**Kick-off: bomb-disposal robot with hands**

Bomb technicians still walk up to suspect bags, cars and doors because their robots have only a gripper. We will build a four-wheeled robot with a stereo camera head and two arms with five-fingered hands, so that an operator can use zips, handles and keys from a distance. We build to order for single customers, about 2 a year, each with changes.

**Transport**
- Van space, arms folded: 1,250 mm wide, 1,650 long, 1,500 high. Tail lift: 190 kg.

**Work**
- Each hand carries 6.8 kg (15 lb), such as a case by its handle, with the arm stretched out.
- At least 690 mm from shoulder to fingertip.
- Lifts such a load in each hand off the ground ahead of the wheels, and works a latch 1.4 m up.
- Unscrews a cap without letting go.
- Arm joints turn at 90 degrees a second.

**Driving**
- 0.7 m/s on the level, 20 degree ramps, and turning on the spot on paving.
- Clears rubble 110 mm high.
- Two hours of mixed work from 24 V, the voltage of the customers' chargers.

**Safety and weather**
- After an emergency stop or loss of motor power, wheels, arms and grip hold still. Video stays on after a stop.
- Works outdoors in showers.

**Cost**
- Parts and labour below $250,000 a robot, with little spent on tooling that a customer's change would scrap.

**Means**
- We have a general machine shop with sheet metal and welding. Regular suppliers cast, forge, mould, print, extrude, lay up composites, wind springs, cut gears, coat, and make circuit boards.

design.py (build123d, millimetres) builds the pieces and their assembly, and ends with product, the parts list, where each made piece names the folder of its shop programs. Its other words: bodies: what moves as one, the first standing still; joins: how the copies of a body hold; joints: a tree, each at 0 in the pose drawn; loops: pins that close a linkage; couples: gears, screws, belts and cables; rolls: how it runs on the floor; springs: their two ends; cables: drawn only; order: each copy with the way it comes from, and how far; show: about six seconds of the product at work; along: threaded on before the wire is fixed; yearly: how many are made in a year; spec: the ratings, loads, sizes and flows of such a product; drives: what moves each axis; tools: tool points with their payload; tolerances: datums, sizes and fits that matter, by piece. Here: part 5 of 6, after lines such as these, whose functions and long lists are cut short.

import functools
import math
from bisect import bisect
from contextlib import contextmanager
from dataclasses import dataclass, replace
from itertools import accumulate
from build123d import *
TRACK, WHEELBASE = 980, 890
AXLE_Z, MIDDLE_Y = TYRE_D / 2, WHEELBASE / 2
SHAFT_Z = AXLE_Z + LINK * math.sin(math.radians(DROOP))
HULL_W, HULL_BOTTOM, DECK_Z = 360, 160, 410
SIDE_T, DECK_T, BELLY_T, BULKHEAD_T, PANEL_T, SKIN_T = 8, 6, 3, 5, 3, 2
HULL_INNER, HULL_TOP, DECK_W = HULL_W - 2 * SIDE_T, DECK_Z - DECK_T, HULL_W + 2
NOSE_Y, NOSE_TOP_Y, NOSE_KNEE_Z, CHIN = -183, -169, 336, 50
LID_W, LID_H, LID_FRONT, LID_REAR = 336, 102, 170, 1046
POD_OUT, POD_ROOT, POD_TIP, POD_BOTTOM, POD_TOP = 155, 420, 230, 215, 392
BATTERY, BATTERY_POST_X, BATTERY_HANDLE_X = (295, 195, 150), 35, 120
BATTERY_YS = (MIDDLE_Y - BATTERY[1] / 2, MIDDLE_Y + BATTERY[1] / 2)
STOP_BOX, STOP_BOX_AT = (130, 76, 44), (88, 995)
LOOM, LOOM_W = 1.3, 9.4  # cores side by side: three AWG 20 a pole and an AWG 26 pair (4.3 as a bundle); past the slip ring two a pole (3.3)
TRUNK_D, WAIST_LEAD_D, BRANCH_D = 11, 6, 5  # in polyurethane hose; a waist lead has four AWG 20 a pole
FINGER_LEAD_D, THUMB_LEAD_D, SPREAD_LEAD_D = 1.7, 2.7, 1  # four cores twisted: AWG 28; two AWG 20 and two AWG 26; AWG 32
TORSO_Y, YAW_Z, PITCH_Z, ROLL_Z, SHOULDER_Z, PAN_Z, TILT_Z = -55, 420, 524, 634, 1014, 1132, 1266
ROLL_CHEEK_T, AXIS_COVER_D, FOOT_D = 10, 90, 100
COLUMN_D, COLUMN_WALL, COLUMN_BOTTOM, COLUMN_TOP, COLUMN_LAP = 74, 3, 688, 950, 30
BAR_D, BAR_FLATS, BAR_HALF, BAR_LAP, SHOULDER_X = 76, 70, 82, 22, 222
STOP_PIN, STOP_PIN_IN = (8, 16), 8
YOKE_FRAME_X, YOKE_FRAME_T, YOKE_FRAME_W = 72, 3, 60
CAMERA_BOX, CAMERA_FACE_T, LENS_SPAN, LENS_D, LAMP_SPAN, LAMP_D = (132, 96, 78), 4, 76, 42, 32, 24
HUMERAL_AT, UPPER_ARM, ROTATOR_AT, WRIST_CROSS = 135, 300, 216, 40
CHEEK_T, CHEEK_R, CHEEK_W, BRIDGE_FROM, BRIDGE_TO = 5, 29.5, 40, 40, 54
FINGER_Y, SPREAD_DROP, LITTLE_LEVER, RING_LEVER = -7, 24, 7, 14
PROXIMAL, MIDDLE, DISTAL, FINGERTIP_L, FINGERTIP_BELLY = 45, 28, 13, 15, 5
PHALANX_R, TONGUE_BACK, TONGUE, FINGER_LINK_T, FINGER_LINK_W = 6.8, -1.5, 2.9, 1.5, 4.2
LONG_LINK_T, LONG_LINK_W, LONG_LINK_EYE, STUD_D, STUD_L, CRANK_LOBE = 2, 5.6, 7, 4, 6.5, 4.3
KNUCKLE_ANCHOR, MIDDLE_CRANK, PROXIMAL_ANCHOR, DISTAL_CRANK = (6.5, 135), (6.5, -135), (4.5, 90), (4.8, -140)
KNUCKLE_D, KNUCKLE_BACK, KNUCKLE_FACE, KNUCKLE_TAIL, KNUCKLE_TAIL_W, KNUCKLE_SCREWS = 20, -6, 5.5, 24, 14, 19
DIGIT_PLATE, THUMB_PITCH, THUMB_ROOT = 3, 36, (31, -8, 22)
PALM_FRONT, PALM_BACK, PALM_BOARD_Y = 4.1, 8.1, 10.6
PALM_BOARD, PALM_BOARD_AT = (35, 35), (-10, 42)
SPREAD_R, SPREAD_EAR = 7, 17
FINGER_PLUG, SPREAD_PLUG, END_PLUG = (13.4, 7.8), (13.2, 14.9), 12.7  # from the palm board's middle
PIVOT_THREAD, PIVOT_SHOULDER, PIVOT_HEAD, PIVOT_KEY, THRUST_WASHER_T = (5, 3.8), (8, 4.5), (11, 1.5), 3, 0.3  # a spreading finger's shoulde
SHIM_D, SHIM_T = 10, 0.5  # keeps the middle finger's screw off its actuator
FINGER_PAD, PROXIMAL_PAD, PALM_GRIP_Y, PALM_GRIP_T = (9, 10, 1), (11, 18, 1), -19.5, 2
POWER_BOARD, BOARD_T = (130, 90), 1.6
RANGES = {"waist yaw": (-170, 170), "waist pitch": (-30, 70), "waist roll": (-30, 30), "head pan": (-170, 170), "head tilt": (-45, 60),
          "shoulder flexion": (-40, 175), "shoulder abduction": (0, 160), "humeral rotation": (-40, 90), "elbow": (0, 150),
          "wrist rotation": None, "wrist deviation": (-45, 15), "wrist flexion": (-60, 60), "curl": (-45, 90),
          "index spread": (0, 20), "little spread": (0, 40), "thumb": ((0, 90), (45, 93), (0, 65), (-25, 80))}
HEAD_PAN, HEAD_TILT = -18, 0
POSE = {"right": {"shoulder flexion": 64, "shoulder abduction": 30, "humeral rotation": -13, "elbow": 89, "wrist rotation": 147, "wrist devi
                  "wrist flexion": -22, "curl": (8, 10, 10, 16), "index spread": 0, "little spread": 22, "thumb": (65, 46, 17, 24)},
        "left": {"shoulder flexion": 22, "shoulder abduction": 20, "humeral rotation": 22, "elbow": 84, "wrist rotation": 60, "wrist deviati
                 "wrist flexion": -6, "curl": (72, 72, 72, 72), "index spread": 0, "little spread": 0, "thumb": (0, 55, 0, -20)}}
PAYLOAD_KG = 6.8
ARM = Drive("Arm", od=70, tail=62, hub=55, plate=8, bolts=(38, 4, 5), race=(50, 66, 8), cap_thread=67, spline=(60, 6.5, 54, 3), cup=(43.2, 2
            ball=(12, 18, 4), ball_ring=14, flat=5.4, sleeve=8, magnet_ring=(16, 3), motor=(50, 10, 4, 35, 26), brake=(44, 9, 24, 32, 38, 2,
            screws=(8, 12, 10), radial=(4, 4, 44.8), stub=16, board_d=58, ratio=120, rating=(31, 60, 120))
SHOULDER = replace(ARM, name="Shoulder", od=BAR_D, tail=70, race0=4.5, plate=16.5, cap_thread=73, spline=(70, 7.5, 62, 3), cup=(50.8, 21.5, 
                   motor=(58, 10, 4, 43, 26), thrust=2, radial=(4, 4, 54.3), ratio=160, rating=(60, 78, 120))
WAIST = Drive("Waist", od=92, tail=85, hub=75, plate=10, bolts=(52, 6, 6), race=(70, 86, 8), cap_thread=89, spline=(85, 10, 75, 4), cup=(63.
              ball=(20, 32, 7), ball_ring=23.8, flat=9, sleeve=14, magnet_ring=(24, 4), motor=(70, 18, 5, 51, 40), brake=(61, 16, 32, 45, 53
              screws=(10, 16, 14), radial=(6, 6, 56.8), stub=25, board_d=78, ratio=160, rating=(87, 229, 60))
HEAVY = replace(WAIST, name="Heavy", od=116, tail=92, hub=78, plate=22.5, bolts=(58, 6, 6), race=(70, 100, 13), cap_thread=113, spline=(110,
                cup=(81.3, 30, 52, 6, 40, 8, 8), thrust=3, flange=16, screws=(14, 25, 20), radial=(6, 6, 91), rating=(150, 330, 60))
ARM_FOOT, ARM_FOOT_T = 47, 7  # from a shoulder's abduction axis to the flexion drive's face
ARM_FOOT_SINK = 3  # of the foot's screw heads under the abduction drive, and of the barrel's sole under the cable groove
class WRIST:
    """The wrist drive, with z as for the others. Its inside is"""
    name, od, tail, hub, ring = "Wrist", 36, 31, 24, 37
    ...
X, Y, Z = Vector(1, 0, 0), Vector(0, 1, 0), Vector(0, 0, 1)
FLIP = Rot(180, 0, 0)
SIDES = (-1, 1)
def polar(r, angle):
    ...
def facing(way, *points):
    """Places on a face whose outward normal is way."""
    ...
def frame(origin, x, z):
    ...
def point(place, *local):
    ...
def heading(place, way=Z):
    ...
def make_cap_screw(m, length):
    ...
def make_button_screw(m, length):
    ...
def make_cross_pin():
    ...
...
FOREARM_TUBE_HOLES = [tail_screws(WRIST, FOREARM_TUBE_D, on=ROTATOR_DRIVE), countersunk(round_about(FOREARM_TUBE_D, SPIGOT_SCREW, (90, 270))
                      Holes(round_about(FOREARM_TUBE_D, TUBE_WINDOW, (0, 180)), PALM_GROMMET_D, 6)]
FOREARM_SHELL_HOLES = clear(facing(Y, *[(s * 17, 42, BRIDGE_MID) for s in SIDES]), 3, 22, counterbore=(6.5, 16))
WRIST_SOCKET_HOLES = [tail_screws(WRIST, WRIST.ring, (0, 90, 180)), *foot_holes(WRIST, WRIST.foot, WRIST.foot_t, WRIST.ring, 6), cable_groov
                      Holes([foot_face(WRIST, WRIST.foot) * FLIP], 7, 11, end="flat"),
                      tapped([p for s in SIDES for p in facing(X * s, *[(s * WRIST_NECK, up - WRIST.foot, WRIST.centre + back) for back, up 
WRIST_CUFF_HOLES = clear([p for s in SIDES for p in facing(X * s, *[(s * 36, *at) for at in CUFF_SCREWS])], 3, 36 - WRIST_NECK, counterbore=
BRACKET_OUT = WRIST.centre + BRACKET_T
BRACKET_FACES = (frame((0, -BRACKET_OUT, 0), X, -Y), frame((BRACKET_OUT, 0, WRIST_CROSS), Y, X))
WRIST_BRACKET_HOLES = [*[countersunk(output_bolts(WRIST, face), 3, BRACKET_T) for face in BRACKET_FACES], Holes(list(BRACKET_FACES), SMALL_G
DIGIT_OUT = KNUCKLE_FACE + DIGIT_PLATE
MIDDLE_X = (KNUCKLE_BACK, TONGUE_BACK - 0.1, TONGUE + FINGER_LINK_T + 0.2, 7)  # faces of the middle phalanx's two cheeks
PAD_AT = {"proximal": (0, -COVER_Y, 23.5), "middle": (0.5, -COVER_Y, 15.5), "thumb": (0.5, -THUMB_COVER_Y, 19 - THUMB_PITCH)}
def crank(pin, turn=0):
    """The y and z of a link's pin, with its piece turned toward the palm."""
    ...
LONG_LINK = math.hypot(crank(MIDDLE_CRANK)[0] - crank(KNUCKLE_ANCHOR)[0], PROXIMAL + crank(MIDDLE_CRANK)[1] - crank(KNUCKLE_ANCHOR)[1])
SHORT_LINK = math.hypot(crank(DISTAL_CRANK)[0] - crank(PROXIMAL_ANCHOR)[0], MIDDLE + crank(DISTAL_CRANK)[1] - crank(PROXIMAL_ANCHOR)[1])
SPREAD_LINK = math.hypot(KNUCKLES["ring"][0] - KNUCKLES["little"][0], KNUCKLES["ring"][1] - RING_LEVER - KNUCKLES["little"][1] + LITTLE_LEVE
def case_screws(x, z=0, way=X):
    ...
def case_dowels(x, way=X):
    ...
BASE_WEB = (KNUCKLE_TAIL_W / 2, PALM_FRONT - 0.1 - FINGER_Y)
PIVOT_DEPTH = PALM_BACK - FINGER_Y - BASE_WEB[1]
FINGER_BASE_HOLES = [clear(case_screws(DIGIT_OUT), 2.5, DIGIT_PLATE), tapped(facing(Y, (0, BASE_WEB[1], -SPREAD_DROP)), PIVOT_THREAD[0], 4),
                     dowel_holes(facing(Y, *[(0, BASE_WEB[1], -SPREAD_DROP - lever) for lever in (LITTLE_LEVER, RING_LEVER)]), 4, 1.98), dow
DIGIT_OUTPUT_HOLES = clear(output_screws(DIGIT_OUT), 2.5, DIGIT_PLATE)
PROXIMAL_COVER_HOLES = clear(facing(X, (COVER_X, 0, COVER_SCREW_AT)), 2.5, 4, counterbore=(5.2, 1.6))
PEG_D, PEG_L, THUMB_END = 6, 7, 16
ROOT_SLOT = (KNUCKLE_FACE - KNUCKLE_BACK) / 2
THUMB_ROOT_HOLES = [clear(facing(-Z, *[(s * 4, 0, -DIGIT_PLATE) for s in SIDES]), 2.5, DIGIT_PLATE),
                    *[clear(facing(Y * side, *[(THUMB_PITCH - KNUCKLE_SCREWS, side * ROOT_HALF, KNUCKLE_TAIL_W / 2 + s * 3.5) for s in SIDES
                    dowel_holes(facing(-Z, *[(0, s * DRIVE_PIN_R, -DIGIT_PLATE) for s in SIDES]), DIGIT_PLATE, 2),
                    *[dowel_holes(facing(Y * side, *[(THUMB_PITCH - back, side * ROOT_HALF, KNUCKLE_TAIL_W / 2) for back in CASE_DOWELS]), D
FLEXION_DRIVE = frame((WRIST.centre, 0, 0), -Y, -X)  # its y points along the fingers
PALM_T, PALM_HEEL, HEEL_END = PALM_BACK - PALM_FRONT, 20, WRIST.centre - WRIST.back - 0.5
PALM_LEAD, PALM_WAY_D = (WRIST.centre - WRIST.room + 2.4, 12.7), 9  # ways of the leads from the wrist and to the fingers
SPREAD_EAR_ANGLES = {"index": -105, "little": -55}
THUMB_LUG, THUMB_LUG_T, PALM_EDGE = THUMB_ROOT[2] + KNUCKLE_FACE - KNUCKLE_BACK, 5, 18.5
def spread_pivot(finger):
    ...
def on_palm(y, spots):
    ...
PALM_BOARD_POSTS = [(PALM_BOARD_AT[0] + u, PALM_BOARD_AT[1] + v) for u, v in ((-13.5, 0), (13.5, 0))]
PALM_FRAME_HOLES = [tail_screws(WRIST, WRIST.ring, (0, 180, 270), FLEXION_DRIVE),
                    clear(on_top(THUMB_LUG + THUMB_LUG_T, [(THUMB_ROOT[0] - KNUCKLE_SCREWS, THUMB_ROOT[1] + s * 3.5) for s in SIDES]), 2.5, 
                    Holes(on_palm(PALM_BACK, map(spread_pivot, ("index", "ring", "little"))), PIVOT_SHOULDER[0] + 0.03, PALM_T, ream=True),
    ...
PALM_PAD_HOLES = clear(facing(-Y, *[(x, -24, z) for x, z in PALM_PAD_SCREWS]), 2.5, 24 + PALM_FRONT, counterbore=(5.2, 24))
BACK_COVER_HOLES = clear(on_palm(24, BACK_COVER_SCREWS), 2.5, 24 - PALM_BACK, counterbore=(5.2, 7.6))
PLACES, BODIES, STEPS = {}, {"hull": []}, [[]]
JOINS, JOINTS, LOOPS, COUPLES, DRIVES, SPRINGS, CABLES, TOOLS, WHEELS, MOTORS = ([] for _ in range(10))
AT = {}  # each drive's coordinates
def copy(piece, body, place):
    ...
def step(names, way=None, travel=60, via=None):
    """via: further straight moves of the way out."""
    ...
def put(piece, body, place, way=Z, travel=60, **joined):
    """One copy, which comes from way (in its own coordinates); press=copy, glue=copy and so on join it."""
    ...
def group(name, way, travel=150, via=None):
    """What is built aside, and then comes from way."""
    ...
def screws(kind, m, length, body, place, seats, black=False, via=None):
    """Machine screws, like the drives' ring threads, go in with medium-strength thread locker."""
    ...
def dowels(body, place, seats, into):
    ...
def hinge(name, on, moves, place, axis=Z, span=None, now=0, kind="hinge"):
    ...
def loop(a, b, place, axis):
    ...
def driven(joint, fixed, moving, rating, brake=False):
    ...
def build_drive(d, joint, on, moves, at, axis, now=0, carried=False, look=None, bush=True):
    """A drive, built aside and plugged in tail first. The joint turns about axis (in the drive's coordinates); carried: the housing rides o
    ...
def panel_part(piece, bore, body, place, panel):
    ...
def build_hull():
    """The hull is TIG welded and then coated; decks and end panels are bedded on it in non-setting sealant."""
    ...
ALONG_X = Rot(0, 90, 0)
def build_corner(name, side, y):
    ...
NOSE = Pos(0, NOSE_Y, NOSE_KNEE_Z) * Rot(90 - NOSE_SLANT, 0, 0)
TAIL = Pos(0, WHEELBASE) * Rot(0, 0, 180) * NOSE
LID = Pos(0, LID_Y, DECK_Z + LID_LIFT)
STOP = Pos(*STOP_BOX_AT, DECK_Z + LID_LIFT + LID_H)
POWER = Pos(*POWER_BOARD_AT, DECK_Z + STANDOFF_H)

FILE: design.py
def build_decks():
    deck = Pos(0, 0, HULL_TOP)
    for k, s in enumerate(SIDES, 1):
        put("Battery pad", "hull", frame((s * HULL_INNER / 2, MIDDLE_Y, FLOOR_Z + BATTERY[2] / 2), Y * -s, X * -s), Y, 220, glue=f"Hull side-{k}")
    for y in BATTERY_YS:
        put("Battery", "hull", Pos(0, y, FLOOR_Z), Z, 270)
    for s in SIDES:
        strap = Pos(s * STRAP_X, MIDDLE_Y, FLOOR_Z)
        with group(f"{'left' if s > 0 else 'right'} battery strap", Z, 270):
            band = put("Battery strap", "hull", strap)
            put("Strap pad", "hull", strap * Pos(0, 0, BATTERY[2] + STRAP_GAP) * FLIP, Z, 160, glue=band)
        screws("Button", 6, 14, "hull", strap, facing(-Z, *[(0, t * STRAP_BOLT, -BELLY_T) for t in SIDES]))
        step([copy("Lock nut", "hull", strap * p) for p in STRAP_HOLES[0].places], Z, 12)
    put("Vent membrane", "hull", frame((VENT_AT[0], NOSE_Y + BELLY_T, VENT_AT[1]), X, Y), Z, 20, glue="Belly pan-1")
    for y, z in (BELLY_LINE[0], BELLY_LINE[-1]):
        put("Panel seal", "hull", Pos(0, y, z), glue="Belly pan-1")
    with group("nose", heading(NOSE)):
        put("Nose panel", "hull", NOSE)
        put("Camera bezel", "hull", NOSE * Pos(0, 0, PANEL_T))
        screws("Button", 3, 5, "hull", NOSE * Pos(0, 0, PANEL_T), CAMERA_BEZEL_HOLES[0])
        panel_part("Nose camera", 18, "hull", NOSE * Pos(0, NOSE_CAMERA_V, PANEL_T + SKIN_T), PANEL_T + SKIN_T)
        panel_part("Range sensor", 18, "hull", NOSE * Pos(*SONAR_AT, PANEL_T), PANEL_T)
    with group("tail", heading(TAIL)):
        put("Tail panel", "hull", TAIL)
        panel_part("Isolator", 22, "hull", TAIL * Pos(*ISOLATOR_AT, PANEL_T), PANEL_T)
        panel_part("Charge socket", 22, "hull", TAIL * Pos(*CHARGE_AT, PANEL_T), PANEL_T)
    for panel in (NOSE, TAIL):
        screws("Button", 4, 10, "hull", panel, PANEL_SCREWS, black=True)
    with group("front deck", Z):
        plate = put("Front deck", "hull", deck)
        put("Grommet", "hull", Pos(*BEACON_AT, HULL_TOP) * FLIP, press=plate)
        step([copy(piece, "hull", Pos(*BEACON_AT, DECK_Z)) for piece in ("Status lamp", "Status lamp lens")], Z)
        screws("Cap", 3, 12, "hull", deck, FRONT_DECK_HOLES[3])
    put("Rear deck", "hull", deck)
    screws("Button", 4, 14, "hull", deck, FRONT_DECK_HOLES[0].places + REAR_DECK_HOLES[0].places)
    for s in SIDES:
        put("Lid rail", "hull", Pos(s * RAIL_X, LID_Y, DECK_Z))
        screws("Cap", 4, 20, "hull", Pos(s * RAIL_X, LID_Y, DECK_Z), LID_RAIL_HOLES[0])
    for piece, (at, size) in DECK_UNITS.items():
        put(piece, "hull", Pos(*at, DECK_Z))
        screws("Cap", 4, 8, "hull", Pos(*at, DECK_Z), on_top(3, unit_ears(size)))
    step([copy("Board standoff", "hull", POWER * p) for p in on_top(-STANDOFF_H, POWER_BOARD_SCREWS)], Z, 10)
    put("Power board", "hull", POWER)
    screws("Button", 3, 6, "hull", POWER, on_top(BOARD_T, POWER_BOARD_SCREWS))
    put("Lid gasket", "hull", Pos(0, LID_Y, DECK_Z), glue="Rear deck-1")
    with group("lid", Z):
        lid = put("Lid", "hull", LID)
        for at in corners_of(LID_W - LID_RELIEF, LID_L - LID_RELIEF):
            put("Lid corner", "hull", LID * Pos(*at), Z, LID_H + 10, weld=lid)
        put("Lid mat", "hull", LID * Pos(0, 0, LID_H), glue=lid)
        put("Grommet", "hull", STOP, press=lid)
        for seat in LID_HOLES[1].places:
            put("Toggle switch", "hull", LID * seat, -Z, 30)
            put("Toggle nut", "hull", LID * seat, Z, 30)
        with group("stop box", Z):
            put("Stop box", "hull", STOP)
            panel_part("Stop button", 22, "hull", STOP * Pos(STOP_BUTTON_X, 0, STOP_BOX[2]), STOP_WALL)
        screws("Tapping", 2.9, 9.5, "hull", LID, LID_HOLES[2])
    screws("Button", 4, 10, "hull", LID, LID_HOLES[0], black=True)


def torso_level(z):
    return Pos(0, TORSO_Y, z)


def axis_cover(piece, body, place, holes):
    put(piece, body, place)
    screws("Button", 3, 8, body, place, holes[0])


def stop_pin(body, seat, into):
    put("Stop pin", body, seat * Pos(0, 0, -STOP_PIN_IN), Z, 15, press=into)


def build_torso():
    """The shoulder of each waist drive is bedded on its socket in non-setting sealant."""
    base = torso_level(YAW_Z)
    yaw = base * YAW_CLOCK * FLIP
    with group("waist mount", Z, YAW_RING_END + 20):
        stop_pin("hull", yaw * YAW_STOPS[0], put("Torso plate", "hull", yaw))
        build_drive(HEAVY, "waist yaw", "hull", "clevis", yaw, -Z, bush=False)
        screws("Countersunk", 6, 25, "hull", yaw, YAW_MOUNT_HOLES[0])
        with group("yaw slip ring", heading(yaw), 40):
            cup = put("Slip ring cup", "hull", yaw)
            put("Palm grommet", "hull", yaw * YAW_CUP_HOLES[2].places[0], Z, 15, press=cup)
            step([copy("Yaw slip ring", "hull", yaw), copy("Yaw slip ring rotor", "clevis", yaw)], heading(yaw), 40)
            screws("Cap", 3, 8, "hull", yaw * Pos(0, 0, YAW_CUP_ROOM - YAW_CUP_END), YAW_RING_HOLES[0])
        screws("Cap", 3, 8, "hull", yaw, YAW_CUP_HOLES[0])
    screws("Cap", 6, 14, "hull", yaw, YAW_MOUNT_HOLES[1])
    with group("clevis base", Z):
        clevis = put("Clevis base", "clevis", base)
        stop_pin("clevis", base * YAW_STOPS[1], clevis)
        put("Trunk grommet", "clevis", base * CLEVIS_BASE_HOLES[2].places[0], press=clevis)
        put("Trunk bracket", "clevis", base, Y)
        screws("Cap", 4, 8, "clevis", base, TRUNK_BRACKET_HOLES[0])
        put("Trunk clip", "clevis", base * TRUNK_CLIP, Y)
        screws("Button", 6, 14, "clevis", base * TRUNK_CLIP * CLIP_SEAT, [Pos(0, 0, CLIP_TAB)])
        put("Lock nut", "clevis", base * TRUNK_CLIP * CLIP_SEAT * Pos(0, 0, -SKIN_T) * FLIP, Z, 12)
    screws("Cap", 6, 40, "clevis", base, CLEVIS_BASE_HOLES[0])

    pitch = torso_level(PITCH_Z) * frame((-HEAVY.centre, 0, 0), Y, X)
    ears = {s: torso_level(PITCH_Z) * frame((0, 0, 0), Y * s, X * s) for s in SIDES}
    with group("pitch joint", Z):
        link = put("Waist link", "waist", pitch)
        build_drive(HEAVY, "waist pitch", "clevis", "waist", pitch, Z, carried=True)
        screws("Countersunk", 6, 20, "waist", pitch, WAIST_LINK_HOLES[0], black=True)
        put("Drive ear", "clevis", ears[-1])
        screws("Countersunk", 6, 20, "clevis", ears[-1], DRIVE_EAR_HOLES[3])
        ear = put("Idler ear", "clevis", ears[1])
        put("Waist bush", "clevis", ears[1] * Pos(0, 0, EAR_LEG), press=ear)
        put("Waist grommet", "waist", pitch * Pos(0, 0, HEAVY.back + WAIST_STUB), press=link)
    dowels("clevis", base, on_clevis(EAR_DOWELS), clevis)
    for s, cover in zip(SIDES, ("Ear cover", "Idler cover")):
        screws("Countersunk", 6, 20, "clevis", ears[s], EAR_HOLES[0])
        axis_cover(cover, "clevis", ears[s] * Pos(0, 0, EAR_OUT), EAR_COVER_HOLES)

    roll = torso_level(ROLL_Z) * frame((0, -WAIST.centre, 0), -X, Y)
    cheeks = {s: torso_level(ROLL_Z) * frame((0, s * WAIST.gap / 2, 0), X * -s, Y * s) for s in SIDES}
    with group("roll joint", Z):
        foot = put("Column foot", "torso", roll)
        put("Foot cap", "torso", roll * FOOT_CAP_SEAT.places[0] * Pos(0, 0, -FOOT_CAP_SEAT.depth), glue=foot)
        build_drive(WAIST, "waist roll", "waist", "torso", roll, Z, carried=True)
        screws("Countersunk", 6, 14, "torso", roll, COLUMN_FOOT_HOLES[0], black=True)
        put("Roll drive cheek", "waist", cheeks[-1])
        screws("Countersunk", 6, 18, "waist", cheeks[-1], ROLL_DRIVE_CHEEK_HOLES[1])
        cheek = put("Roll idler cheek", "waist", cheeks[1])
        put("Waist bush", "waist", cheeks[1], press=cheek)
        put("Waist grommet", "torso", roll * Pos(0, 0, WAIST.back + WAIST_STUB), press=foot)
    dowels("waist", pitch, on_waist_link(ROLL_CHEEK_DOWELS), link)
    for place in cheeks.values():
        screws("Countersunk", 6, 20, "waist", place, ROLL_FOOT_HOLES, black=True)
    axis_cover("Axis cover", "waist", cheeks[-1] * Pos(0, 0, ROLL_CHEEK_T), AXIS_COVER_HOLES)

    column = put("Column", "torso", torso_level(COLUMN_BOTTOM), glue=foot)
    bar = torso_level(SHOULDER_Z) * frame((0, 0, 0), Y, X)
    with group("shoulder bar", Z):
        beam = put("Shoulder bar", "torso", bar)
        put("Column head", "torso", torso_level(COLUMN_TOP), -Z)
        screws("Cap", 6, 16, "torso", torso_level(COLUMN_TOP + COLLAR_H - COLLAR_FLOOR) * FLIP, on_top(0, COLLAR_SCREWS))
        put("Name plate", "torso", torso_level(SHOULDER_Z) * frame((0, -BAR_FLATS / 2, 0), X, -Y), glue=beam)
    put("Trunk grommet", "torso", torso_level(COLUMN_BOTTOM) * TRUNK_HOLE.places[0], press=column)
    for holes in COLUMN_HOLES:
        screws("Countersunk", 4, 8, "torso", torso_level(COLUMN_BOTTOM), holes, black=True)
    return bar


YOKE = torso_level(PAN_Z) * Rot(0, 0, HEAD_PAN)
HEAD = YOKE * Pos(0, 0, TILT_UP) * Rot(HEAD_TILT, 0, 0)
FACE = HEAD * frame((0, CAMERA_FRONT, 0), X, -Y)

def build_head():
    pan, tilt = torso_level(PAN_Z) * FLIP, YOKE * TILT_DRIVE
    put("Neck socket", "torso", pan, -Z)
    screws("Cap", 5, 20, "torso", torso_level(PAN_Z - NECK_FOOT + NECK_FLANGE), on_top(0, NECK_SCREWS))
    build_drive(ARM, "head pan", "torso", "yoke", pan, -Z, HEAD_PAN)
    screws("Countersunk", 4, 14, "torso", pan, NECK_SOCKET_HOLES[0])
    put("Neck cover", "torso", pan, -Z, 90)
    screws("Button", 3, 8, "torso", pan, NECK_COVER_HOLES)
    with group("yoke frame", Z):
        put("Yoke frame", "yoke", YOKE)
        for seat in YOKE_FRAME_HOLES[5].places:
            put("Palm grommet", "yoke", YOKE * seat, Z, 15, press="Yoke frame-1")
        screws("Cap", 4, 8, "yoke", YOKE, PAN_STOP)
    screws("Cap", 5, 10, "yoke", YOKE, YOKE_FRAME_HOLES[0])
    housing = put("Camera housing", "head", HEAD, Z, 80)
    put("Tilt pin", "head", HEAD * Pos(CAMERA_BOX[0] / 2, 0, 0) * ALONG_X, glue=housing)
    put("Tilt bush", "yoke", YOKE * Pos(YOKE_FRAME_X, 0, TILT_UP) * ALONG_X, press="Yoke frame-1")
    with group("tilt unit", heading(tilt)):
        put("Tilt socket", "yoke", tilt)
        build_drive(WRIST, "head tilt", "yoke", "head", tilt, -Z, HEAD_TILT)
        screws("Countersunk", 3, 6, "yoke", tilt, TILT_SOCKET_HOLES[0])
    screws("Cap", 3, 6, "yoke", tilt, TILT_SOCKET_HOLES[1])
    screws("Cap", 3, 8, "head", HEAD, TILT_HUB_HOLES)
    with group("cameras", heading(FACE)):
        put("Camera face", "head", FACE)
        put("Lamp plate", "head", FACE * Pos(0, 0, CAMERA_FACE_T))
        screws("Button", 2.5, 5, "head", FACE * Pos(0, 0, CAMERA_FACE_T), LAMP_PLATE_HOLES[0])
        for seat in LAMP_PLATE_HOLES[1].places:
            panel_part("Head lamp", 18, "head", FACE * Pos(0, 0, CAMERA_FACE_T) * seat, CAMERA_FACE_T + LAMP_PLATE[2])
        for s in SIDES:
            step([copy(piece, "head", FACE * Pos(s * LENS_SPAN / 2, 0)) for piece in ("Camera", "Camera lens")], heading(FACE, -Z))
        screws("Button", 3, 8, "head", FACE, CAMERA_FACE_HOLES[1])
    screws("Tapping", 2.9, 13, "head", FACE, CAMERA_FACE_HOLES[0], black=True)
    put("Yoke front", "yoke", YOKE, -Y, 80)
    put("Yoke back", "yoke", YOKE * Rot(0, 0, 180), -Y, 80)
    screws("Tapping", 2.9, 13, "yoke", YOKE, facing(-Y, *[(x, -YOKE_SCREW_SEAT, z) for x, z in YOKE_SCREWS]), black=True)


def build_fork(d, body, limb, way):
    """The two cheeks of a limb; way points from the joint's middle to the drive's face."""
    drive, idler = (limb * frame(w * (d.gap / 2), w.cross(Z), w) for w in (way, -way))
    put("Drive cheek", body, drive, Z, 20)
    screws("Countersunk", 5, 12, body, drive, DRIVE_CHEEK_HOLES[1])
    cheek = put("Idler cheek", body, idler, Z, 20)
    put("Arm bush", body, idler, Z, 20, press=cheek)
    return drive, idler


LIMBS = {}  # each body's coordinates


def build_arm(side, s, bar):
    """s is -1 for the right arm. In the limb's coordinates its outer side, and the thumb, lie toward -s along x."""
    pose, named = POSE[side], lambda part: f"{side} {part}"
    shoulder, upper, humerus, forearm, cuff, cross, palm = map(named, ("shoulder", "upper arm", "humerus", "forearm", "cuff", "wrist", "palm"))
    handed = Rot(0, 0, 90 + 90 * s)

    flexion = torso_level(SHOULDER_Z) * frame((s * (SHOULDER_X - ARM_FOOT), 0, 0), Y, X * -s)
    put("Shoulder tube", "torso", flexion, -Z)
    screws("Countersunk", 5, 14, "torso", bar, SHOULDER_BAR_HOLES[s > 0])
    build_drive(SHOULDER, named("shoulder flexion"), "torso", shoulder, flexion, Z * s, pose["shoulder flexion"])
    screws("Countersunk", 4, 10, "torso", flexion, SHOULDER_TUBE_HOLES[0])

    root = torso_level(SHOULDER_Z) * Pos(s * SHOULDER_X, 0) * Rot(-pose["shoulder flexion"], 0, 0)
    abduction = root * frame((0, -SHOULDER.centre, 0), Z * s, Y)
    put("Shoulder socket", shoulder, abduction, Y, 20)
    screws("Cap", 5, 14, shoulder, abduction, output_bolts(SHOULDER, foot_face(SHOULDER, ARM_FOOT, ARM_FOOT_T - ARM_FOOT_SINK)))
    build_drive(SHOULDER, named("shoulder abduction"), shoulder, upper, abduction, Z * -s, pose["shoulder abduction"])
    screws("Countersunk", 4, 10, shoulder, abduction, SHOULDER_SOCKET_HOLES[0])

    limb = LIMBS[upper] = root * Rot(0, 180 - s * pose["shoulder abduction"], 0)
    fork = build_fork(SHOULDER, upper, limb, -Y)
    put("Upper arm frame", upper, limb, X * -s, 80)
    for cheek in fork:
        screws("Countersunk", 5, 16, upper, cheek, CHEEK_FOOT_HOLES)
    build_drive(ARM, named("humeral rotation"), upper, humerus, limb * HUMERAL_DRIVE, Z * -s, pose["humeral rotation"])
    screws("Countersunk", 4, 10, upper, limb, UPPER_ARM_FRAME_HOLES[0])
    put("Upper arm shell", upper, limb * handed, Z, 180)
    screws("Button", 3, 12, upper, limb * handed, UPPER_ARM_SHELL_HOLES)

    limb = LIMBS[humerus] = limb * Pos(0, 0, HUMERAL_AT) * Rot(0, 0, s * pose["humeral rotation"])
    elbow = limb * frame((-ARM.centre, 0, HUMERUS), Y, X)
    put("Humerus flange", humerus, limb)
    screws("Cap", 5, 14, humerus, limb, HUMERUS_FLANGE_HOLES[0])
    put("Humerus shell", humerus, limb, Z, 70)
    screws("Button", 3, 8, humerus, limb, HUMERUS_SHELL_HOLES, black=True)
    put("Elbow socket", humerus, elbow, Y, 140)
    screws("Cap", 8, 20, humerus, elbow, ELBOW_SOCKET_HOLES[1], black=True, via=[heading(elbow) * 35, heading(limb, -Y) * 300])
    build_drive(ARM, named("elbow"), humerus, forearm, elbow, Z, pose["elbow"], look="Elbow")
    screws("Countersunk", 4, 10, humerus, elbow, ELBOW_SOCKET_HOLES[0], black=True)

    limb = LIMBS[forearm] = limb * Pos(0, 0, HUMERUS) * Rot(pose["elbow"], 0, 0)
    fork = build_fork(ARM, forearm, limb, -X)
    put("Forearm bridge", forearm, limb, Y)
    for cheek in fork:
        screws("Countersunk", 5, 16, forearm, cheek, CHEEK_FOOT_HOLES, black=True)
    tube = put("Forearm tube", forearm, limb)
    for seat in FOREARM_TUBE_HOLES[2].places:
        put("Palm grommet", forearm, limb * seat, Z, 15, press=tube)
    screws("Countersunk", 4, 8, forearm, limb, FOREARM_TUBE_HOLES[1])
    build_drive(WRIST, named("wrist rotation"), forearm, cuff, limb * ROTATOR_DRIVE, Z * -s, pose["wrist rotation"])
    screws("Countersunk", 3, 6, forearm, limb, FOREARM_TUBE_HOLES[0])
    put("Forearm shell", forearm, limb, Z, 200)
    screws("Button", 3, 12, forearm, limb, FOREARM_SHELL_HOLES)
    for cheek in fork:
        put("Elbow cap", forearm, cheek * Pos(0, 0, CHEEK_T), Z, 10)
        screws("Countersunk", 3, 6, forearm, cheek * Pos(0, 0, CHEEK_T), ELBOW_CAP_HOLES, black=True)

    limb = limb * Pos(0, 0, ROTATOR_AT) * Rot(0, 0, s * pose["wrist rotation"])
    deviation = limb * handed * frame((0, -WRIST.centre, WRIST.foot), -X, Y)
    with group(cuff, heading(limb), 70):
        put("Wrist socket", cuff, deviation)
        put("Wrist cuff", cuff, limb * handed, -Z)
        screws("Button", 3, 8, cuff, limb * handed, WRIST_CUFF_HOLES)
    screws("Cap", 3, 8, cuff, deviation, output_bolts(WRIST, foot_face(WRIST, WRIST.foot, WRIST.foot_t)))
    build_drive(WRIST, named("wrist deviation"), cuff, cross, deviation, Z, pose["wrist deviation"])
    screws("Countersunk", 3, 6, cuff, deviation, WRIST_SOCKET_HOLES[0])

    limb = limb * Pos(0, 0, WRIST.foot) * Rot(0, -s * pose["wrist deviation"], 0)
    bracket = LIMBS[cross] = limb * handed
    with group(named("hand"), heading(bracket, -Y), 70):
        LIMBS[palm] = limb * Pos(0, 0, WRIST_CROSS) * Rot(pose["wrist flexion"], 0, 0)
        build_hand(side, -s, LIMBS[palm])
        angle = put("Wrist bracket", cross, bracket, X, 15)
        screws("Countersunk", 3, 10, cross, bracket, WRIST_BRACKET_HOLES[1])
    screws("Countersunk", 3, 10, cross, bracket, WRIST_BRACKET_HOLES[0])
    for face in BRACKET_FACES:
        put("Small grommet", cross, bracket * face, Z, 15, press=angle)


def follower_angle(anchor, pivot, radius, length, branch):
    """The direction of a crank about pivot whose pin a link of this length ties to the anchor."""
    reach = math.dist(anchor, pivot)
    return math.degrees(math.atan2(anchor[1] - pivot[1], anchor[0] - pivot[0]) + branch * math.acos((reach ** 2 + radius ** 2 - length ** 2) / (2 * reach * radius)))


def bend_after(bend, anchor, pin, span, length):
    """How far a crossed link bends the next joint of a finger."""
    return (follower_angle(polar(anchor[0], anchor[1] - bend), (span, 0), pin[0], length, 1) - pin[1] + 180) % 360 - 180


def link_between(start, end, normal):
    return frame(start, end - start, normal)


def actuator(piece, fixed, moving, case, output, way):
    return step([copy(piece, fixed, case), copy(f"{piece} output", moving, output)], way, 30)


def dowel_case(body, case, into):
    for seat in case_dowels(KNUCKLE_FACE - DIGIT_PLATE):
        put("Case dowel", body, case * seat, Z, 8, press=into)


def rubber_pad(piece, body, place, where, cover):
    put(piece, body, place * frame(PAD_AT[where], X, -Y), Z, 3, glue=cover)


def build_finger(name, root_body, root, curl):
    """Crossed links bend all three joints together. The finger closes with 10 N at the pad (19 N peak); it then locks, and bears the 67 N with which the thumb pinches."""
    proximal, middle, distal, long_link, short_link = (f"{name} {part}" for part in ("proximal", "middle", "distal", "long link", "short link"))
    second = bend_after(curl, KNUCKLE_ANCHOR, MIDDLE_CRANK, PROXIMAL, LONG_LINK)
    third = bend_after(second, PROXIMAL_ANCHOR, DISTAL_CRANK, MIDDLE, SHORT_LINK)
    first = root * Rot(curl, 0, 0)
    mid = first * Pos(0, 0, PROXIMAL) * Rot(second, 0, 0)
    tip = mid * Pos(0, 0, MIDDLE) * Rot(third, 0, 0)
    AT[f"{name} curl"], across = root, heading(root, X)

    base = put("Finger base", root_body, root)
    motor = actuator("Knuckle actuator", root_body, proximal, root, first, -across)
    dowel_case(root_body, root, motor[0])
    screws("Button", 2.5, 8, root_body, root, FINGER_BASE_HOLES[0])
    bone = put("Proximal phalanx", proximal, first, X, 25)
    screws("Button", 2.5, 8, proximal, first, DIGIT_OUTPUT_HOLES)
    rubber_pad("Proximal pad", proximal, first, "proximal", put("Proximal cover", proximal, first, Z, 45, glue=bone))
    screws("Button", 2.5, 6, proximal, first, PROXIMAL_COVER_HOLES)
    anchor, pin = first * Pos(0, 0, PROXIMAL) * Pos(0, *crank(PROXIMAL_ANCHOR)), tip * Pos(0, *crank(DISTAL_CRANK))
    sunk = Pos(TONGUE + FINGER_LINK_T + 0.1 - 6, 0, 0) * ALONG_X
    put("Link pin", proximal, anchor * sunk, Z, 12, press=bone)
    end = put("Distal phalanx", distal, tip, X, 25)
    put("Link pin", distal, pin * sunk, Z, 12, press=end)
    put("Short link", short_link, link_between(point(anchor, TONGUE + 0.1, 0, 0), point(pin, TONGUE + 0.1, 0, 0), across), Z, 12)
    channel = put("Middle phalanx", middle, mid, Y, 25)
    for joint in (mid, tip):
        put("Joint pin", middle, joint * Pos(MIDDLE_X[0] + 0.5, 0, 0) * ALONG_X, Z, 20, press=channel)
    rubber_pad("Finger pad", middle, mid, "middle", put("Middle cover", middle, mid, -Y, 16, glue=channel))
    put("Fingertip", distal, tip * Pos(0, 0, DISTAL), Z, 8, glue=end)
    outer = KNUCKLE_BACK - 0.1 - LONG_LINK_T
    studs = root * Pos(outer, *crank(KNUCKLE_ANCHOR)), mid * Pos(outer, *crank(MIDDLE_CRANK))
    put("Long link", long_link, link_between(studs[0].position, studs[1].position, across), -X, 60)
    for body, stud, into in zip((root_body, middle), studs, (motor[0], channel)):
        put("Link stud", body, stud * Pos(-0.1, 0, 0) * Rot(0, -90, 0), Z, 8, press=into)

    hinge(f"{name} curl", root_body, proximal, root, X, RANGES["curl"], curl)
    hinge(middle, proximal, middle, mid, X)
    hinge(distal, middle, distal, tip, X)
    hinge(long_link, root_body, long_link, studs[0], X)
    loop(long_link, middle, studs[1], X)
    hinge(short_link, proximal, short_link, anchor * Pos(TONGUE + 1, 0, 0), X)
    loop(short_link, distal, pin * Pos(TONGUE + 1, 0, 0), X)
    driven(f"{name} curl", *motor, (1.4, 2.7, 360))
    return base


def build_thumb(side, t, hand):
    """t is 1 where the thumb lies toward +x."""
    angles, spans = POSE[side]["thumb"], RANGES["thumb"]
    joints = [f"{side} thumb {part}" for part in ("opposition", "base", "knuckle", "tip")]
    bodies = [f"{side} palm"] + [f"{side} thumb {part}" for part in ("root", "metacarpal", "proximal", "distal")]
    seat = hand * Pos(t * THUMB_ROOT[0], *THUMB_ROOT[1:]) * Rot(0, 0, 90 - 90 * t)
    root, upright = seat * Rot(0, 0, -t * angles[0]), frame((0, 0, KNUCKLE_FACE), -Z, X)
    motors = [actuator("Thumb actuator", *bodies[:2], seat * upright, root * upright, None)]
    hinge(joints[0], *bodies[:2], seat, Z * -t, spans[0], angles[0])
    put("Thumb root", bodies[1], root, -Z, 25)
    screws("Button", 2.5, 8, bodies[1], root, THUMB_ROOT_HOLES[0])
    AT[joints[0]] = root
    case = root * frame((THUMB_PITCH, -t * (ROOT_SLOT - KNUCKLE_FACE), KNUCKLE_TAIL_W / 2), Y * -t, X)
    for k in (1, 2, 3):
        AT[joints[k]], link = case, case * Rot(angles[k], 0, 0)
        motors.append(actuator("Thumb actuator", *bodies[k:k + 2], case, link, heading(case, Z if k == 1 else -X)))
        dowel_case(bodies[k], case, motors[k][0])
        screws("Button", 2.5, 8, bodies[k], case, case_screws(DIGIT_OUT))
        if k > 1:
            rubber_pad("Finger pad", bodies[k], case, "thumb", put("Thumb cover", bodies[k], case * Pos(0, 0, -THUMB_PITCH), -X, 20, glue=motors[k][0]))
        hinge(joints[k], *bodies[k:k + 2], case, X, spans[k], angles[k])
        if k < 3:
            put("Thumb link", bodies[k + 1], link * frame((KNUCKLE_FACE, 0, 0), Y, X), Z, 10)
        else:
            put("Fingertip", bodies[4], link * Pos(0, 0, THUMB_END), Z, 10, glue=put("Thumb phalanx", bodies[4], link, X, 20))
        screws("Button", 2.5, 8, bodies[k + 1], link, DIGIT_OUTPUT_HOLES)
        case = link * Pos(0, 0, THUMB_PITCH)
    for joint, motor in zip(joints, motors):
        driven(joint, *motor, (2.4, 4.7, 270))
    return seat * upright, motors[0][0]


def build_hand(side, t, hand):
    pose, palm, Side = POSE[side], f"{side} palm", side.capitalize()
    sided = lambda seats: [facing(heading(p), (t * p.position.X, p.position.Y, p.position.Z))[0] for p in seats]
    chassis = put(f"{Side} palm frame", palm, hand)
    flexion = hand * Rot(0, 0, 90 - 90 * t) * FLEXION_DRIVE
    build_drive(WRIST, f"{side} wrist flexion", f"{side} wrist", palm, flexion, Z * -t, pose["wrist flexion"], carried=True)
    screws("Countersunk", 3, 6, palm, hand, sided(PALM_FRAME_HOLES[0].places))
    with group(f"{side} thumb", heading(hand, X * t), 40):
        first, opposer = build_thumb(side, t, hand)
    for seat in case_dowels(KNUCKLE_BACK + DIGIT_PLATE, -X):
        put("Lug dowel", palm, first * seat, Z, 10, press=opposer)
    screws("Button", 2.5, 10, palm, first, case_screws(KNUCKLE_BACK - THUMB_LUG_T, way=-X))

    little = Vector(*spread_pivot("little")) + Vector(*polar(LITTLE_LEVER, pose["little spread"] - 90))
    ring_spread = (follower_angle((little.X, little.Y), spread_pivot("ring"), RING_LEVER, SPREAD_LINK, 1) + 270) % 360 - 180
    spreads, roots, bases = {"index": pose["index spread"], "middle": 0, "ring": -ring_spread, "little": -pose["little spread"]}, {}, {}
    for (finger, spread), curl in zip(spreads.items(), pose["curl"]):
        name, (x, z) = f"{side} {finger}", spread_pivot(finger)
        body, back = palm if finger == "middle" else f"{name} base", hand * on_palm(PALM_BACK, [(t * x, z)])[0]
        roots[finger] = hand * Pos(t * x, PALM_FRONT - BASE_WEB[1] if finger == "middle" else FINGER_Y, z) * Rot(0, t * spread, 0) * Pos(0, 0, SPREAD_DROP)
        with group(f"{name} finger", heading(roots[finger]), 60):
            bases[finger] = build_finger(name, body, roots[finger], curl)
        if finger == "middle":
            put("Case dowel", palm, hand * on_palm(PALM_FRONT - 3, [(0, z - RING_LEVER)])[0], Z, 15, press=bases[finger])
            put("Shim washer", palm, back, Z, 15)
            screws("Button", PIVOT_THREAD[0], 8, palm, back, [Pos(0, 0, SHIM_T)])
            continue
        u, v = polar(1, SPREAD_EAR_ANGLES.get(finger, 0))
        seat = hand * frame((t * x, PALM_BACK, z), (t * u, 0, v), Y)
        put("Thrust washer", body, seat, Z, 15)
        put("Spread pivot", body, seat * Pos(0, 0, -PIVOT_DEPTH), Z, 15)  # tightened to 3.5 N m on high-strength thread locker: 125 MPa under its shoulder
        if finger in SPREAD_EAR_ANGLES:
            motor = step([copy("Spread actuator", palm, seat), copy("Spread actuator shaft", body, seat)], heading(seat), 20)
            screws("Button", 2.5, 6, palm, seat, [Pos(SPREAD_EAR, 0, 2.5)])
            hinge(f"{name} spread", palm, body, back, Z * (t if finger == "index" else -t), RANGES[f"{finger} spread"], abs(spread))
            driven(f"{name} spread", *motor, (0.5, 1, 180))
        else:
            hinge(f"{name} spread", palm, body, back)
    levers = {f: roots[f] * Pos(0, BASE_WEB[0] - 0.1, -SPREAD_DROP - lever) * Rot(90, 0, 0) for f, lever in (("little", LITTLE_LEVER), ("ring", RING_LEVER))}
    link = f"{side} spread link"
    put("Spread link", link, link_between(levers["little"].position, levers["ring"].position, heading(hand, -Y)), Z, 15)
    for finger, lever in levers.items():
        put("Spread stud", f"{side} {finger} base", lever * Pos(0, 0, FINGER_LINK_T + 0.1), Z, 8, press=bases[finger])
    hinge(link, f"{side} little base", link, levers["little"])
    loop(link, f"{side} ring base", levers["ring"], Z)

    put("Palm grommet", palm, hand * sided(on_palm(PALM_BACK, [PALM_BOARD_AT]))[0], Z, 15, press=chassis)
    put("Palm board", palm, hand * frame((t * PALM_BOARD_AT[0], PALM_BOARD_Y, PALM_BOARD_AT[1]), X, Y), Z, 20)
    screws("Cap", 2, 6, palm, hand, sided(on_palm(PALM_BOARD_Y + BOARD_T, PALM_BOARD_POSTS)))
    put(f"{Side} hand back", palm, hand, Y, 30)
    screws("Button", 2.5, 12, palm, hand, sided(BACK_COVER_HOLES.seats()))
    cover = put(f"{Side} palm pad", palm, hand, -Y, 24)
    put("Palm grip", palm, hand * frame((0, PALM_GRIP_Y - PALM_GRIP_T * (t < 0), 0), X * t, Y * -t), Z * t, 4, glue=cover)
    screws("Button", 2.5, 8, palm, hand, sided(PALM_PAD_HOLES.seats()))
    TOOLS.append({"on": chassis, "at": list(point(hand, 0, -35, 60)), "payload_kg": PAYLOAD_KG})


CORNERS = {"front right": (-1, 0), "front left": (1, 0), "rear right": (-1, WHEELBASE), "rear left": (1, WHEELBASE)}
build_hull()
for corner_name, (corner_side, axle_y) in CORNERS.items():
    build_corner(corner_name, corner_side, axle_y)
build_decks()

SHOULDERS = build_torso()
build_head()
build_arm("right", -1, SHOULDERS)
build_arm("left", 1, SHOULDERS)


# ---------------------------------------------------------------- cables but for the aerial's

RED = "#b02020 plastic"
MAIN_D, FEED_D, TRACTION_D, HALL_CORE = 11, 8, 6, 0.5  # single cores of 35, 16 and 10 mm2, and of AWG 32


def run(body, place, *corners):
    return [(body, point(place, *corner)) for corner in corners]


def bent(radius, corners):
    return [(*corner, radius) for corner in corners]


def cable(d, *runs, finish="black rubber"):
    """A cable along the corners of its runs, bent to three diameters where a corner has no radius of its own."""
    bodies, spots, radii = zip(*[(*corner, 3 * d)[:3] for part in runs for corner in part])
    legs = [b - a for a, b in zip(spots, spots[1:])]
    ways = [leg.normalized() for leg in legs]
    backs = [0, *[r * math.tan(math.radians(a.get_angle(b) / 2)) for r, a, b in zip(radii[1:], ways, ways[1:])], 0]
    through = []
    for k, way in enumerate(ways):
        for body, at in ((bodies[k], spots[k] + way * backs[k]), (bodies[k + 1], spots[k + 1] - way * backs[k + 1])):
            if not through or math.dist(through[-1][1], at) > 0.2:
                through.append([body, [round(v, 2) for v in at], [round(v, 4) for v in way]])
    CABLES.append({"d": d, "finish": finish, "through": through})


def hull(*corners):
    return run("hull", Pos(), *corners)


def power_plug(name, rise=10, aside=0):
    return tuple(point(POWER, POWER_PLUGS[name][0] + aside, POWER_PLUGS[name][1], BOARD_T + rise))


def from_plug(name, rise, aside=0):
    return hull(power_plug(name, 1, aside), power_plug(name, rise, aside))


def over_board(d):
    return d.board + BOARD_T + 1


def inlet(d):
    """The plug at the rim of a driver board."""
    return 0, 2.5 - d.board_d / 2, over_board(d)


def loom_level(d):
    """Where a loom crosses a driver board, clear of its parts and of the socket's floor."""
    return over_board(d) + 2


WAIST_INLET = (0, 20)  # a waist board's plug faces the axis


def wire_base():
    post, (near, far), lane, pole = FLOOR_Z + BATTERY[2] + 10 + MAIN_D / 2, BATTERY_YS, DECK_Z + 18, BATTERY_POST_X
    (fuse_x, fuse_y), (switch_x, switch_y) = DECK_UNITS["Main fuse"][0], DECK_UNITS["Contactor"][0]
    for x, finish in ((-pole, RED), (pole, "black rubber")):
        cable(MAIN_D, hull((x, near, post), (x, far, post)), finish=finish)
    isolator = lambda aside, *depths: run("hull", TAIL, *[(ISOLATOR_AT[0] + aside, ISOLATOR_AT[1], z) for z in depths])
    charger = lambda aside, *depths: run("hull", TAIL, *[(CHARGE_AT[0] + aside, CHARGE_AT[1], z) for z in depths])
    cable(MAIN_D, hull((-pole, far, post), (-pole, 650, post), (fuse_x + 10, 745, post), (fuse_x + 10, 745, lane), (fuse_x + 10, fuse_y - 40, lane)), finish=RED)
    cable(MAIN_D, hull((fuse_x - 8, fuse_y + 40, lane), (fuse_x - 8, 950, lane)), isolator(5.5, -100, -37), finish=RED)
    cable(MAIN_D, isolator(-5.5, -37, -90), hull((switch_x, 960, 368), (switch_x, 945, lane), (switch_x, switch_y + 25, lane)), finish=RED)
    cable(5, charger(5, -23, -65), hull((fuse_x + 30, 990, 392), (fuse_x + 10, 940, lane), (fuse_x + 10, fuse_y + 40, lane)), finish=RED)
    cable(5, charger(-5, -23, -110), hull((pole, 800, post), (pole, far, post)))
    for d, y in ((MAIN_D, switch_y - 12), (4, switch_y + 12)):  # from behind the contactor, and from before it
        cable(d, hull((switch_x - 25, y, lane), (DECK_UNITS["Branch fuses"][1][0] / 2, y, lane)), finish=RED)
    for d, name, x in ((4, "battery", -10), (FEED_D, "contactor", 27)):
        cable(d, from_plug(name, 40), hull((x, 775, lane), (x, fuse_y - 40, lane)), finish=RED)
    cable(FEED_D, from_plug("ground", 40), hull((65, 700, DECK_Z + 50), (65, 700, 365), (pole, far, 365), (pole, far, post - MAIN_D / 2)))
    for s, way in zip(SIDES, (-27, 10)):
        top, x = POD_BOTTOM + BULKHEAD_T + CONTROLLER[2], s * (HULL_W / 2 + CONTROLLER_X)
        to_pod = lambda y, z, aside: hull((x + s * aside, y, z), (x + s * aside, y, top))
        cable(TRACTION_D, hull((way, fuse_y - 40, lane), (way, 750, lane), (way, 750, 340), (way, 680, 340), (s * 135, 620, 340), (s * 135, MIDDLE_Y + 76, 340)),
              to_pod(MIDDLE_Y + 72, 340, -30), finish=RED)
        cable(TRACTION_D, hull((pole, far, post), (pole + s * 25, MIDDLE_Y + 62, 340)), to_pod(MIDDLE_Y + 62, 340, -18))
        cable(4, hull((s * 60, 405, lane), (s * 60, 445, lane), (s * 60, 445, 345), (s * 120, MIDDLE_Y - 62, 345)), to_pod(MIDDLE_Y - 62, 345, -18))
        for y, axle in ((MIDDLE_Y - 70, 0), (MIDDLE_Y + 70, WHEELBASE)):
            cable(8, hull((s * 92, axle, SHAFT_Z + MOTOR_D / 2), (s * 92, axle, 360), (s * 92, y, 360)), to_pod(y, 360, 6))
    cable(6, from_plug("computer", 30), hull((power_plug("computer")[0], 405, power_plug("computer", 30)[2])))
    (resistor_x, resistor_y), (_, resistor_l, _) = DECK_UNITS["Brake resistor"]
    cable(5, from_plug("resistor", 60), hull((resistor_x + 10, 560, DECK_Z + 60), (resistor_x + 10, 420, lane - 6), (resistor_x + 10, resistor_y + resistor_l / 2, lane - 6)))
    cable(4, from_plug("radio", 20), hull((-40, *power_plug("radio", 20)[1:])))
    cable(5, hull((-85, 405, lane), (-85, 530, lane)))
    cable(4, from_plug("stop", 62), hull((STOP_BOX_AT[0], 900, DECK_Z + 80), (STOP_BOX_AT[0] + 3, STOP_BOX_AT[1], DECK_Z + 80)), run("hull", STOP, (3, 0, STOP_BOX[2] - 34)))
    cable(3, from_plug("stop", 30), hull((40, switch_y + 12, DECK_Z + 40), (switch_x - 25, switch_y + 12, DECK_Z + 40)))
    for k, x in enumerate(TOGGLE_XS):
        cable(2, from_plug("switches", 66, 2.5 * (k - 1)), hull((x, 240, DECK_Z + 76)), run("hull", LID, *[(x, y - LID_L / 2, TOGGLE_Z) for y in (45, SKIN_T + 12)]))
    for x, at, back in ((58, (0, NOSE_CAMERA_V), -29), (66, SONAR_AT, -31)):
        cable(3, hull((x, 255, lane), (x, 220, lane), (x, 220, 366), (x + 8, -60, 366)), run("hull", NOSE, *[(at[0] + 60, at[1], back - 12)] * (not at[0]), (*at, back - 12), (*at, back)))
    cable(2, from_plug("lamp", 70), hull((112, 420, DECK_Z + 80), (80, 220, DECK_Z + 80), (80, 220, 370), (80, 140, 370), (*BEACON_AT, 380), (*BEACON_AT, DECK_Z)))
    cable(4, hull((-120, 530, lane), (-120, PLUG_AT[0], lane), (-120, *PLUG_AT), (8 - HULL_INNER / 2, *PLUG_AT)))
    cable(7, hull((-HULL_W / 2 - 76, *PLUG_AT), (-305, *PLUG_AT), (AERIAL_AT[0] - 10, 310, 322), (AERIAL_AT[0] - 16, AERIAL_AT[1], 316), (AERIAL_AT[0] - 16, AERIAL_AT[1], AERIAL_AT[2] - 12)))


def wire_motors():
    for d, body, at in MOTORS:
        lead, hole = lead_hole(d).d - 1, (*motor_lead(d), d.board - 2.5)
        winding = (*hole[:2], d.stack1 + d.motor[2]) if d is WRIST else (*polar(d.motor[0] / 2 - 0.4, MOTOR_LEAD), d.stack1 + 2.5)
        cable(lead, run(body, at, winding, hole), finish=RED)
        for thick, end, finish in ((lead / 2, MOTOR_PADS[d.name], RED), (HALL_CORE, HALL_PLUGS[d.name], "black rubber")):  # the cores side by side
            cable(thick, run(body, at, hole, *[(*spot, over_board(d) + thick) for spot in (motor_lead(d), end)]), finish=finish)
        if d is not WRIST:
            cable(1.2, run(body, at, (*brake_lead(d), d.floor + d.brake[1]), (*brake_lead(d), d.board)))


def brake_lead(d):
    return polar(d.brake[4] / 2, BRAKE_LEAD)


def down_bore(d, body, at):
    """A loom goes on from its tap at a driver board's plug into the cable sleeve."""
    return run(body, at, (0, inlet(d)[1], loom_level(d)), (0, 0, loom_level(d)), (0, 0, d.board - 5))


CROTCH = torso_level(COLUMN_TOP + COLLAR_H)  # where the trunk's hose ends, and its cores part


def wire_torso():
    fork = 76  # behind the axis, where the leads of pitch and roll leave the trunk
    axis, base, yaw, entry, low, under_yaw = torso_level(0), torso_level(YAW_Z), AT["waist yaw"], COLUMN_BOTTOM + TRUNK_ENTRY, 200, 240
    cable(TRUNK_D, from_plug("trunk", 45), hull((112, 460, DECK_Z + 45), (112, 215, DECK_Z + 45), (112, 215, 270), (112, 140, 270), (0, 40, low), (0, TORSO_Y + YAW_RING_D / 2, low)))
    turn, (reach, height), lean = TRUNK_BEND * math.tan(math.radians(TRUNK_RISE / 2)), TRUNK_LOOP, 50
    cable(TRUNK_D, run("clevis", yaw, (0, 0, YAW_DRUM[0])), run("clevis", base, (0, 0, TRUNK_EXIT[2])),
          bent(TRUNK_BEND, run("clevis", base * TRUNK_TURN, (0, turn, -TRUNK_BEND))), bent(70, run("clevis", base * TRUNK_CLIP, (0, 0, 45))),
          bent(85, run("torso", axis, (lean, reach, YAW_Z + height), (lean, reach, entry), (0, fork + 20, entry))), run("torso", axis, (0, 0, entry)), run("torso", CROTCH, (0, 0, 0)))
    cable(6, from_plug("trunk", 22, 9), hull((88, 440, DECK_Z + 30), (88, 405, DECK_Z + 30)))
    yaw_hose_end = (*YAW_LEAD_AT, YAW_CUP_ROOM - 2)
    cable(WAIST_LEAD_D, from_plug("trunk", 70, -10), hull((40, 215, DECK_Z + 80), (40, 215, under_yaw)),
          run("hull", yaw, (*YAW_LEAD_AT, YAW_Z - under_yaw), yaw_hose_end))
    cable(LOOM, run("hull", yaw, yaw_hose_end, (*YAW_LEAD_AT, loom_level(HEAVY)), (*WAIST_INLET, over_board(HEAVY))))
    beside = EAR_OUT + SKIN_T + 3 * WAIST_LEAD_D
    sill = YAW_Z + TRUNK_TURN.position.Z - math.sqrt(TRUNK_BEND ** 2 - (fork - TRUNK_TURN.position.Y) ** 2)
    for d, body, joint, way in ((WAIST, "torso", "waist roll", run("torso", axis, (0, fork, entry - TRUNK_D / 2), (0, fork + 14, ROLL_Z))),
                                (HEAVY, "waist", "waist pitch", run("clevis", axis, (TRUNK_D / 2, fork, sill), (beside, fork, sill), (beside, 0, PITCH_Z)))):
        hose_end = (0, 0, d.room + 5)
        cable(WAIST_LEAD_D, way, run(body, AT[joint], hose_end))
        cable(LOOM, run(body, AT[joint], hose_end, (0, 0, loom_level(d)), (*WAIST_INLET, over_board(d))))

    pan, aside = AT["head pan"], 86
    cable(BRANCH_D, run("torso", CROTCH, (0, 4.5, 0), (0, 4.5, BAR_FLATS - 2)))
    cable(LOOM, run("torso", pan, (0, -4.5, NECK_FOOT + 2), (0, -4.5, loom_level(ARM)), (2, inlet(ARM)[1], loom_level(ARM))))
    cable(LOOM, down_bore(ARM, "torso", pan * Pos(-1.5, 0)), run("yoke", YOKE, (-1.5, 0, 5), (-1.5, 0, YOKE_WAY), (-aside, 0, YOKE_WAY), (-aside, 0, 70), (-104, 0, 95)),
          run("yoke", AT["head tilt"], (*inlet(WRIST)[:2], WRIST.room), inlet(WRIST)))
    cable(3, run("torso", CROTCH, (0, -3.5, 0), (0, -3.5, 45), (1.6, 0, BAR_FLATS - 5), (1.6, 0, BAR_FLATS + 15)), run("yoke", YOKE, (1.6, 0, 5), (1.6, 0, YOKE_WAY), (aside, 0, YOKE_WAY), (aside, 0, TILT_UP)),
          run("head", HEAD, (LENS_SPAN / 2, 0, 0)), run("head", FACE, (LENS_SPAN / 2, 0, -19)))
    for u, v, back, aside in ((-LENS_SPAN / 2, 0, -19, 0), (0, LAMP_SPAN / 2, -17, 10), (0, -LAMP_SPAN / 2, -17, -10)):
        cable(2, run("head", FACE, (LENS_SPAN / 2 - 12, aside, -19), (LENS_SPAN / 2 - 12, aside, -28), (u, v, -28), (u, v, back)))


def wire_arm(side, s):
    shoulder, upper, humerus, forearm, cuff, cross, palm = (f"{side} {part}" for part in ("shoulder", "upper arm", "humerus", "forearm", "cuff", "wrist", "palm"))
    at = lambda joint: AT[f"{side} {joint}"]
    up_groove = lambda d, body, joint: run(body, at(joint), (0, -d.od / 2 - 5, d.centre), (0, -d.tail / 2 - 2, d.centre + 4), (0, -d.tail / 2 - 2, over_board(d)), inlet(d))
    cheek, shoulder_cheek = (d.gap / 2 + CHEEK_T - 1 for d in (ARM, SHOULDER))
    rim, rotator, way = inlet(ARM)[1], at("wrist rotation"), BRIDGE_TO + 2.5
    cable(BRANCH_D, run("torso", CROTCH, (s * 2.6, 0, 0), (s * 2.6, 0, BAR_FLATS / 2), (s * 45, 0, BAR_FLATS / 2)), run("torso", at("shoulder flexion"), (0, rim + 6, SHOULDER.board + 16), (0, rim + 6, over_board(SHOULDER))))
    cable(LOOM, down_bore(SHOULDER, "torso", at("shoulder flexion")), up_groove(SHOULDER, shoulder, "shoulder abduction"))
    cable(LOOM, down_bore(SHOULDER, shoulder, at("shoulder abduction")),
          run(upper, LIMBS[upper], (0, -shoulder_cheek, 0), (0, -shoulder_cheek, HUMERAL_AT - over_board(ARM)), (0, rim, HUMERAL_AT - over_board(ARM))))
    groove = polar(ARM.od / 2 + 1, ELBOW_GROOVE)
    cable(LOOM, down_bore(ARM, upper, at("humeral rotation")), run(humerus, LIMBS[humerus], (0, 0, 15), (-6, 0, TANG_END + 6), (-6, groove[0], 95)),
          run(humerus, at("elbow"), (*groove, ARM.centre - 6), (*groove, over_board(ARM)), (*polar(29, ELBOW_GROOVE), over_board(ARM)), inlet(ARM)))
    slack = [(-8, 0, TUBE_WINDOW), (-8, 0, SPIGOT_END - 4), (0, 0, SPIGOT_END - 4)]  # lets the rotator come out far enough to unplug its slip ring
    cable(LOOM, down_bore(ARM, humerus, at("elbow")), run(forearm, LIMBS[forearm], (-cheek, 0, 0), (-cheek, 0, way), (-28, 0, way), (-28, 0, TUBE_WINDOW), *slack),
          run(forearm, rotator, (0, 0, SLIP_RING[1])))
    cable(LOOM, run(forearm, rotator, (0, -3, SLIP_RING[1]), (0, -3, SLIP_RING[1] + 5), (0, -HOLDER_WAY, SLIP_RING[1] + 5), (0, -HOLDER_WAY, over_board(WRIST))))
    cable(LOOM, run(cuff, rotator, (0, 0, WRIST.board)), up_groove(WRIST, cuff, "wrist deviation"))
    out = BRACKET_OUT + 2.4
    cable(LOOM, down_bore(WRIST, cuff, at("wrist deviation")), run(cross, LIMBS[cross], (0, -out, 0), (out, -out, WRIST_CROSS / 2), (out, 0, WRIST_CROSS)), down_bore(WRIST, palm, at("wrist flexion"))[::-1])

    hand = lambda *corners: run(palm, LIMBS[palm], *[(-s * x, y, z) for x, y, z in corners])
    top, (x, z), heel = PALM_BOARD_Y + BOARD_T + 1, PALM_BOARD_AT, PALM_HEEL + 1.2
    cable(LOOM, hand((PALM_LEAD[0], 0, inlet(WRIST)[1]), (*PALM_LEAD, 0), (*PALM_LEAD, heel), (x, top, heel), (x, top, heel + 4)))
    for finger, u, v, detour in (("index", 1, -1, []), ("middle", 1, 1, []), ("ring", -1, 1, []), ("little", -1, -1, [(-30, FINGER_Y, 32)])):
        through_palm = [(x + u * (FINGER_PLUG[0] - 2.5), top, z + v * FINGER_PLUG[1]), *[(x + u * 1.7, y, z + v * 1.7) for y in (top + 2, FINGER_Y)]]  # round the thumb's lead
        cable(FINGER_LEAD_D, hand(*through_palm, *detour), run(palm if finger == "middle" else f"{side} {finger} base", at(f"{finger} curl"), (0, 0, -KNUCKLE_TAIL - 6), (0, 0, -KNUCKLE_TAIL)))
    cable(LOOM, hand((x, top, z + END_PLUG - 4), (x, top, z), (x, PALM_BACK, z)))
    cable(THUMB_LEAD_D, hand((x, PALM_BACK, z), (x, THUMB_ROOT[1], z), (0, THUMB_ROOT[1], THUMB_LUG - 2), (THUMB_ROOT[0] - KNUCKLE_TAIL, THUMB_ROOT[1], THUMB_LUG - 2)))
    for finger, u in (("index", 1), ("little", -1)):
        end = Vector(*spread_pivot(finger)) + Vector(*polar(9, SPREAD_EAR_ANGLES[finger]))
        cable(SPREAD_LEAD_D, hand((x + u * SPREAD_PLUG[0], top, z - SPREAD_PLUG[1]), (end.X - u * 4.5, top, end.Y)))
    arch, bodies = KNUCKLE_TAIL_W + 4, [f"{side} thumb {part}" for part in ("root", "metacarpal", "proximal")]
    cable(LOOM, run(palm, at("thumb opposition"), (0, 0, 2 * ROOT_SLOT), (0, 0, arch)), run(bodies[0], at("thumb opposition"), (18, 0, arch), (18, 0, KNUCKLE_TAIL_W)))
    for k, (near, far) in enumerate((("base", "knuckle"), ("knuckle", "tip"))):
        cable(LOOM, run(bodies[k], at(f"thumb {near}"), (KNUCKLE_BACK, 0, 0), (KNUCKLE_BACK - 4.2, 0, 0)), run(bodies[k + 1], at(f"thumb {far}"), (KNUCKLE_BACK - 4.2, 0, -6), (KNUCKLE_BACK, 0, -6)))


wire_base()
wire_motors()
wire_torso()
wire_arm("right", -1)
wire_arm("left", 1)

def copies(piece, shape):
    return [place * shape for place in PLACES[piece]]


if __name__ == "__main__":
    assembly = Compound(children=[
        *copies("Belly pan", make_belly_pan()),  # Belly pan
        *copies("Hull side", make_hull_side()),  # Hull side
        *copies("Bulkhead", make_bulkhead()),  # Bulkhead
        *copies("Pod floor", make_pod_floor()),  # Pod floor
        *copies("Pod wall", make_pod_wall()),  # Pod wall
        *copies("Pod roof", make_pod_roof()),  # Pod roof
        *copies("Aerial plug", make_aerial_plug()),  # Aerial plug
        *copies("Panel nut M16", make_panel_nut_m16()),  # Panel nut M16
        *copies("Pod grommet", make_pod_grommet()),  # Pod grommet
        *copies("Vent plug", make_vent_plug()),  # Vent plug
        *copies("Traction controller", make_traction_controller()),  # Traction controller
        *copies("Cap screw M4x8", make_cap_screw(4, 8)),  # Cap screw M4x8
        *copies("Hatch gasket", make_hatch_gasket()),  # Hatch gasket
        *copies("Pod hatch", make_pod_hatch()),  # Pod hatch
        *copies("Button screw M4x8", make_button_screw(4, 8)),  # Button screw M4x8
        *copies("Aerial", make_aerial()),  # Aerial
        *copies("Pivot bracket", make_pivot_bracket()),  # Pivot bracket
        *copies("Cap screw M6x18", make_cap_screw(6, 18)),  # Cap screw M6x18
        *copies("Traction motor", make_traction_motor()),  # Traction motor
        *copies("Traction motor shaft", make_traction_motor_shaft()),  # Traction motor shaft
        *copies("Button screw M6x20", make_button_screw(6, 20)),  # Button screw M6x20
        *copies("Cardan yoke", make_cardan_yoke()),  # Cardan yoke
        *copies("Cardan cross", make_cardan_cross()),  # Cardan cross
        *copies("Cardan shaft", make_cardan_shaft()),  # Cardan shaft
        *copies("Cardan boot", make_cardan_boot()),  # Cardan boot
        *copies("Cross pin", make_cross_pin()),  # Cross pin
        *copies("Damper body", make_damper_body()),  # Damper body
        *copies("Damper rod", make_damper_rod()),  # Damper rod
        *copies("Damper bush", make_damper_bush()),  # Damper bush
        *copies("Front spring", make_front_spring()),  # Front spring
        *copies("Preload ring", make_preload_ring()),  # Preload ring
        *copies("Cap screw M10x35", make_cap_screw(10, 35)),  # Cap screw M10x35
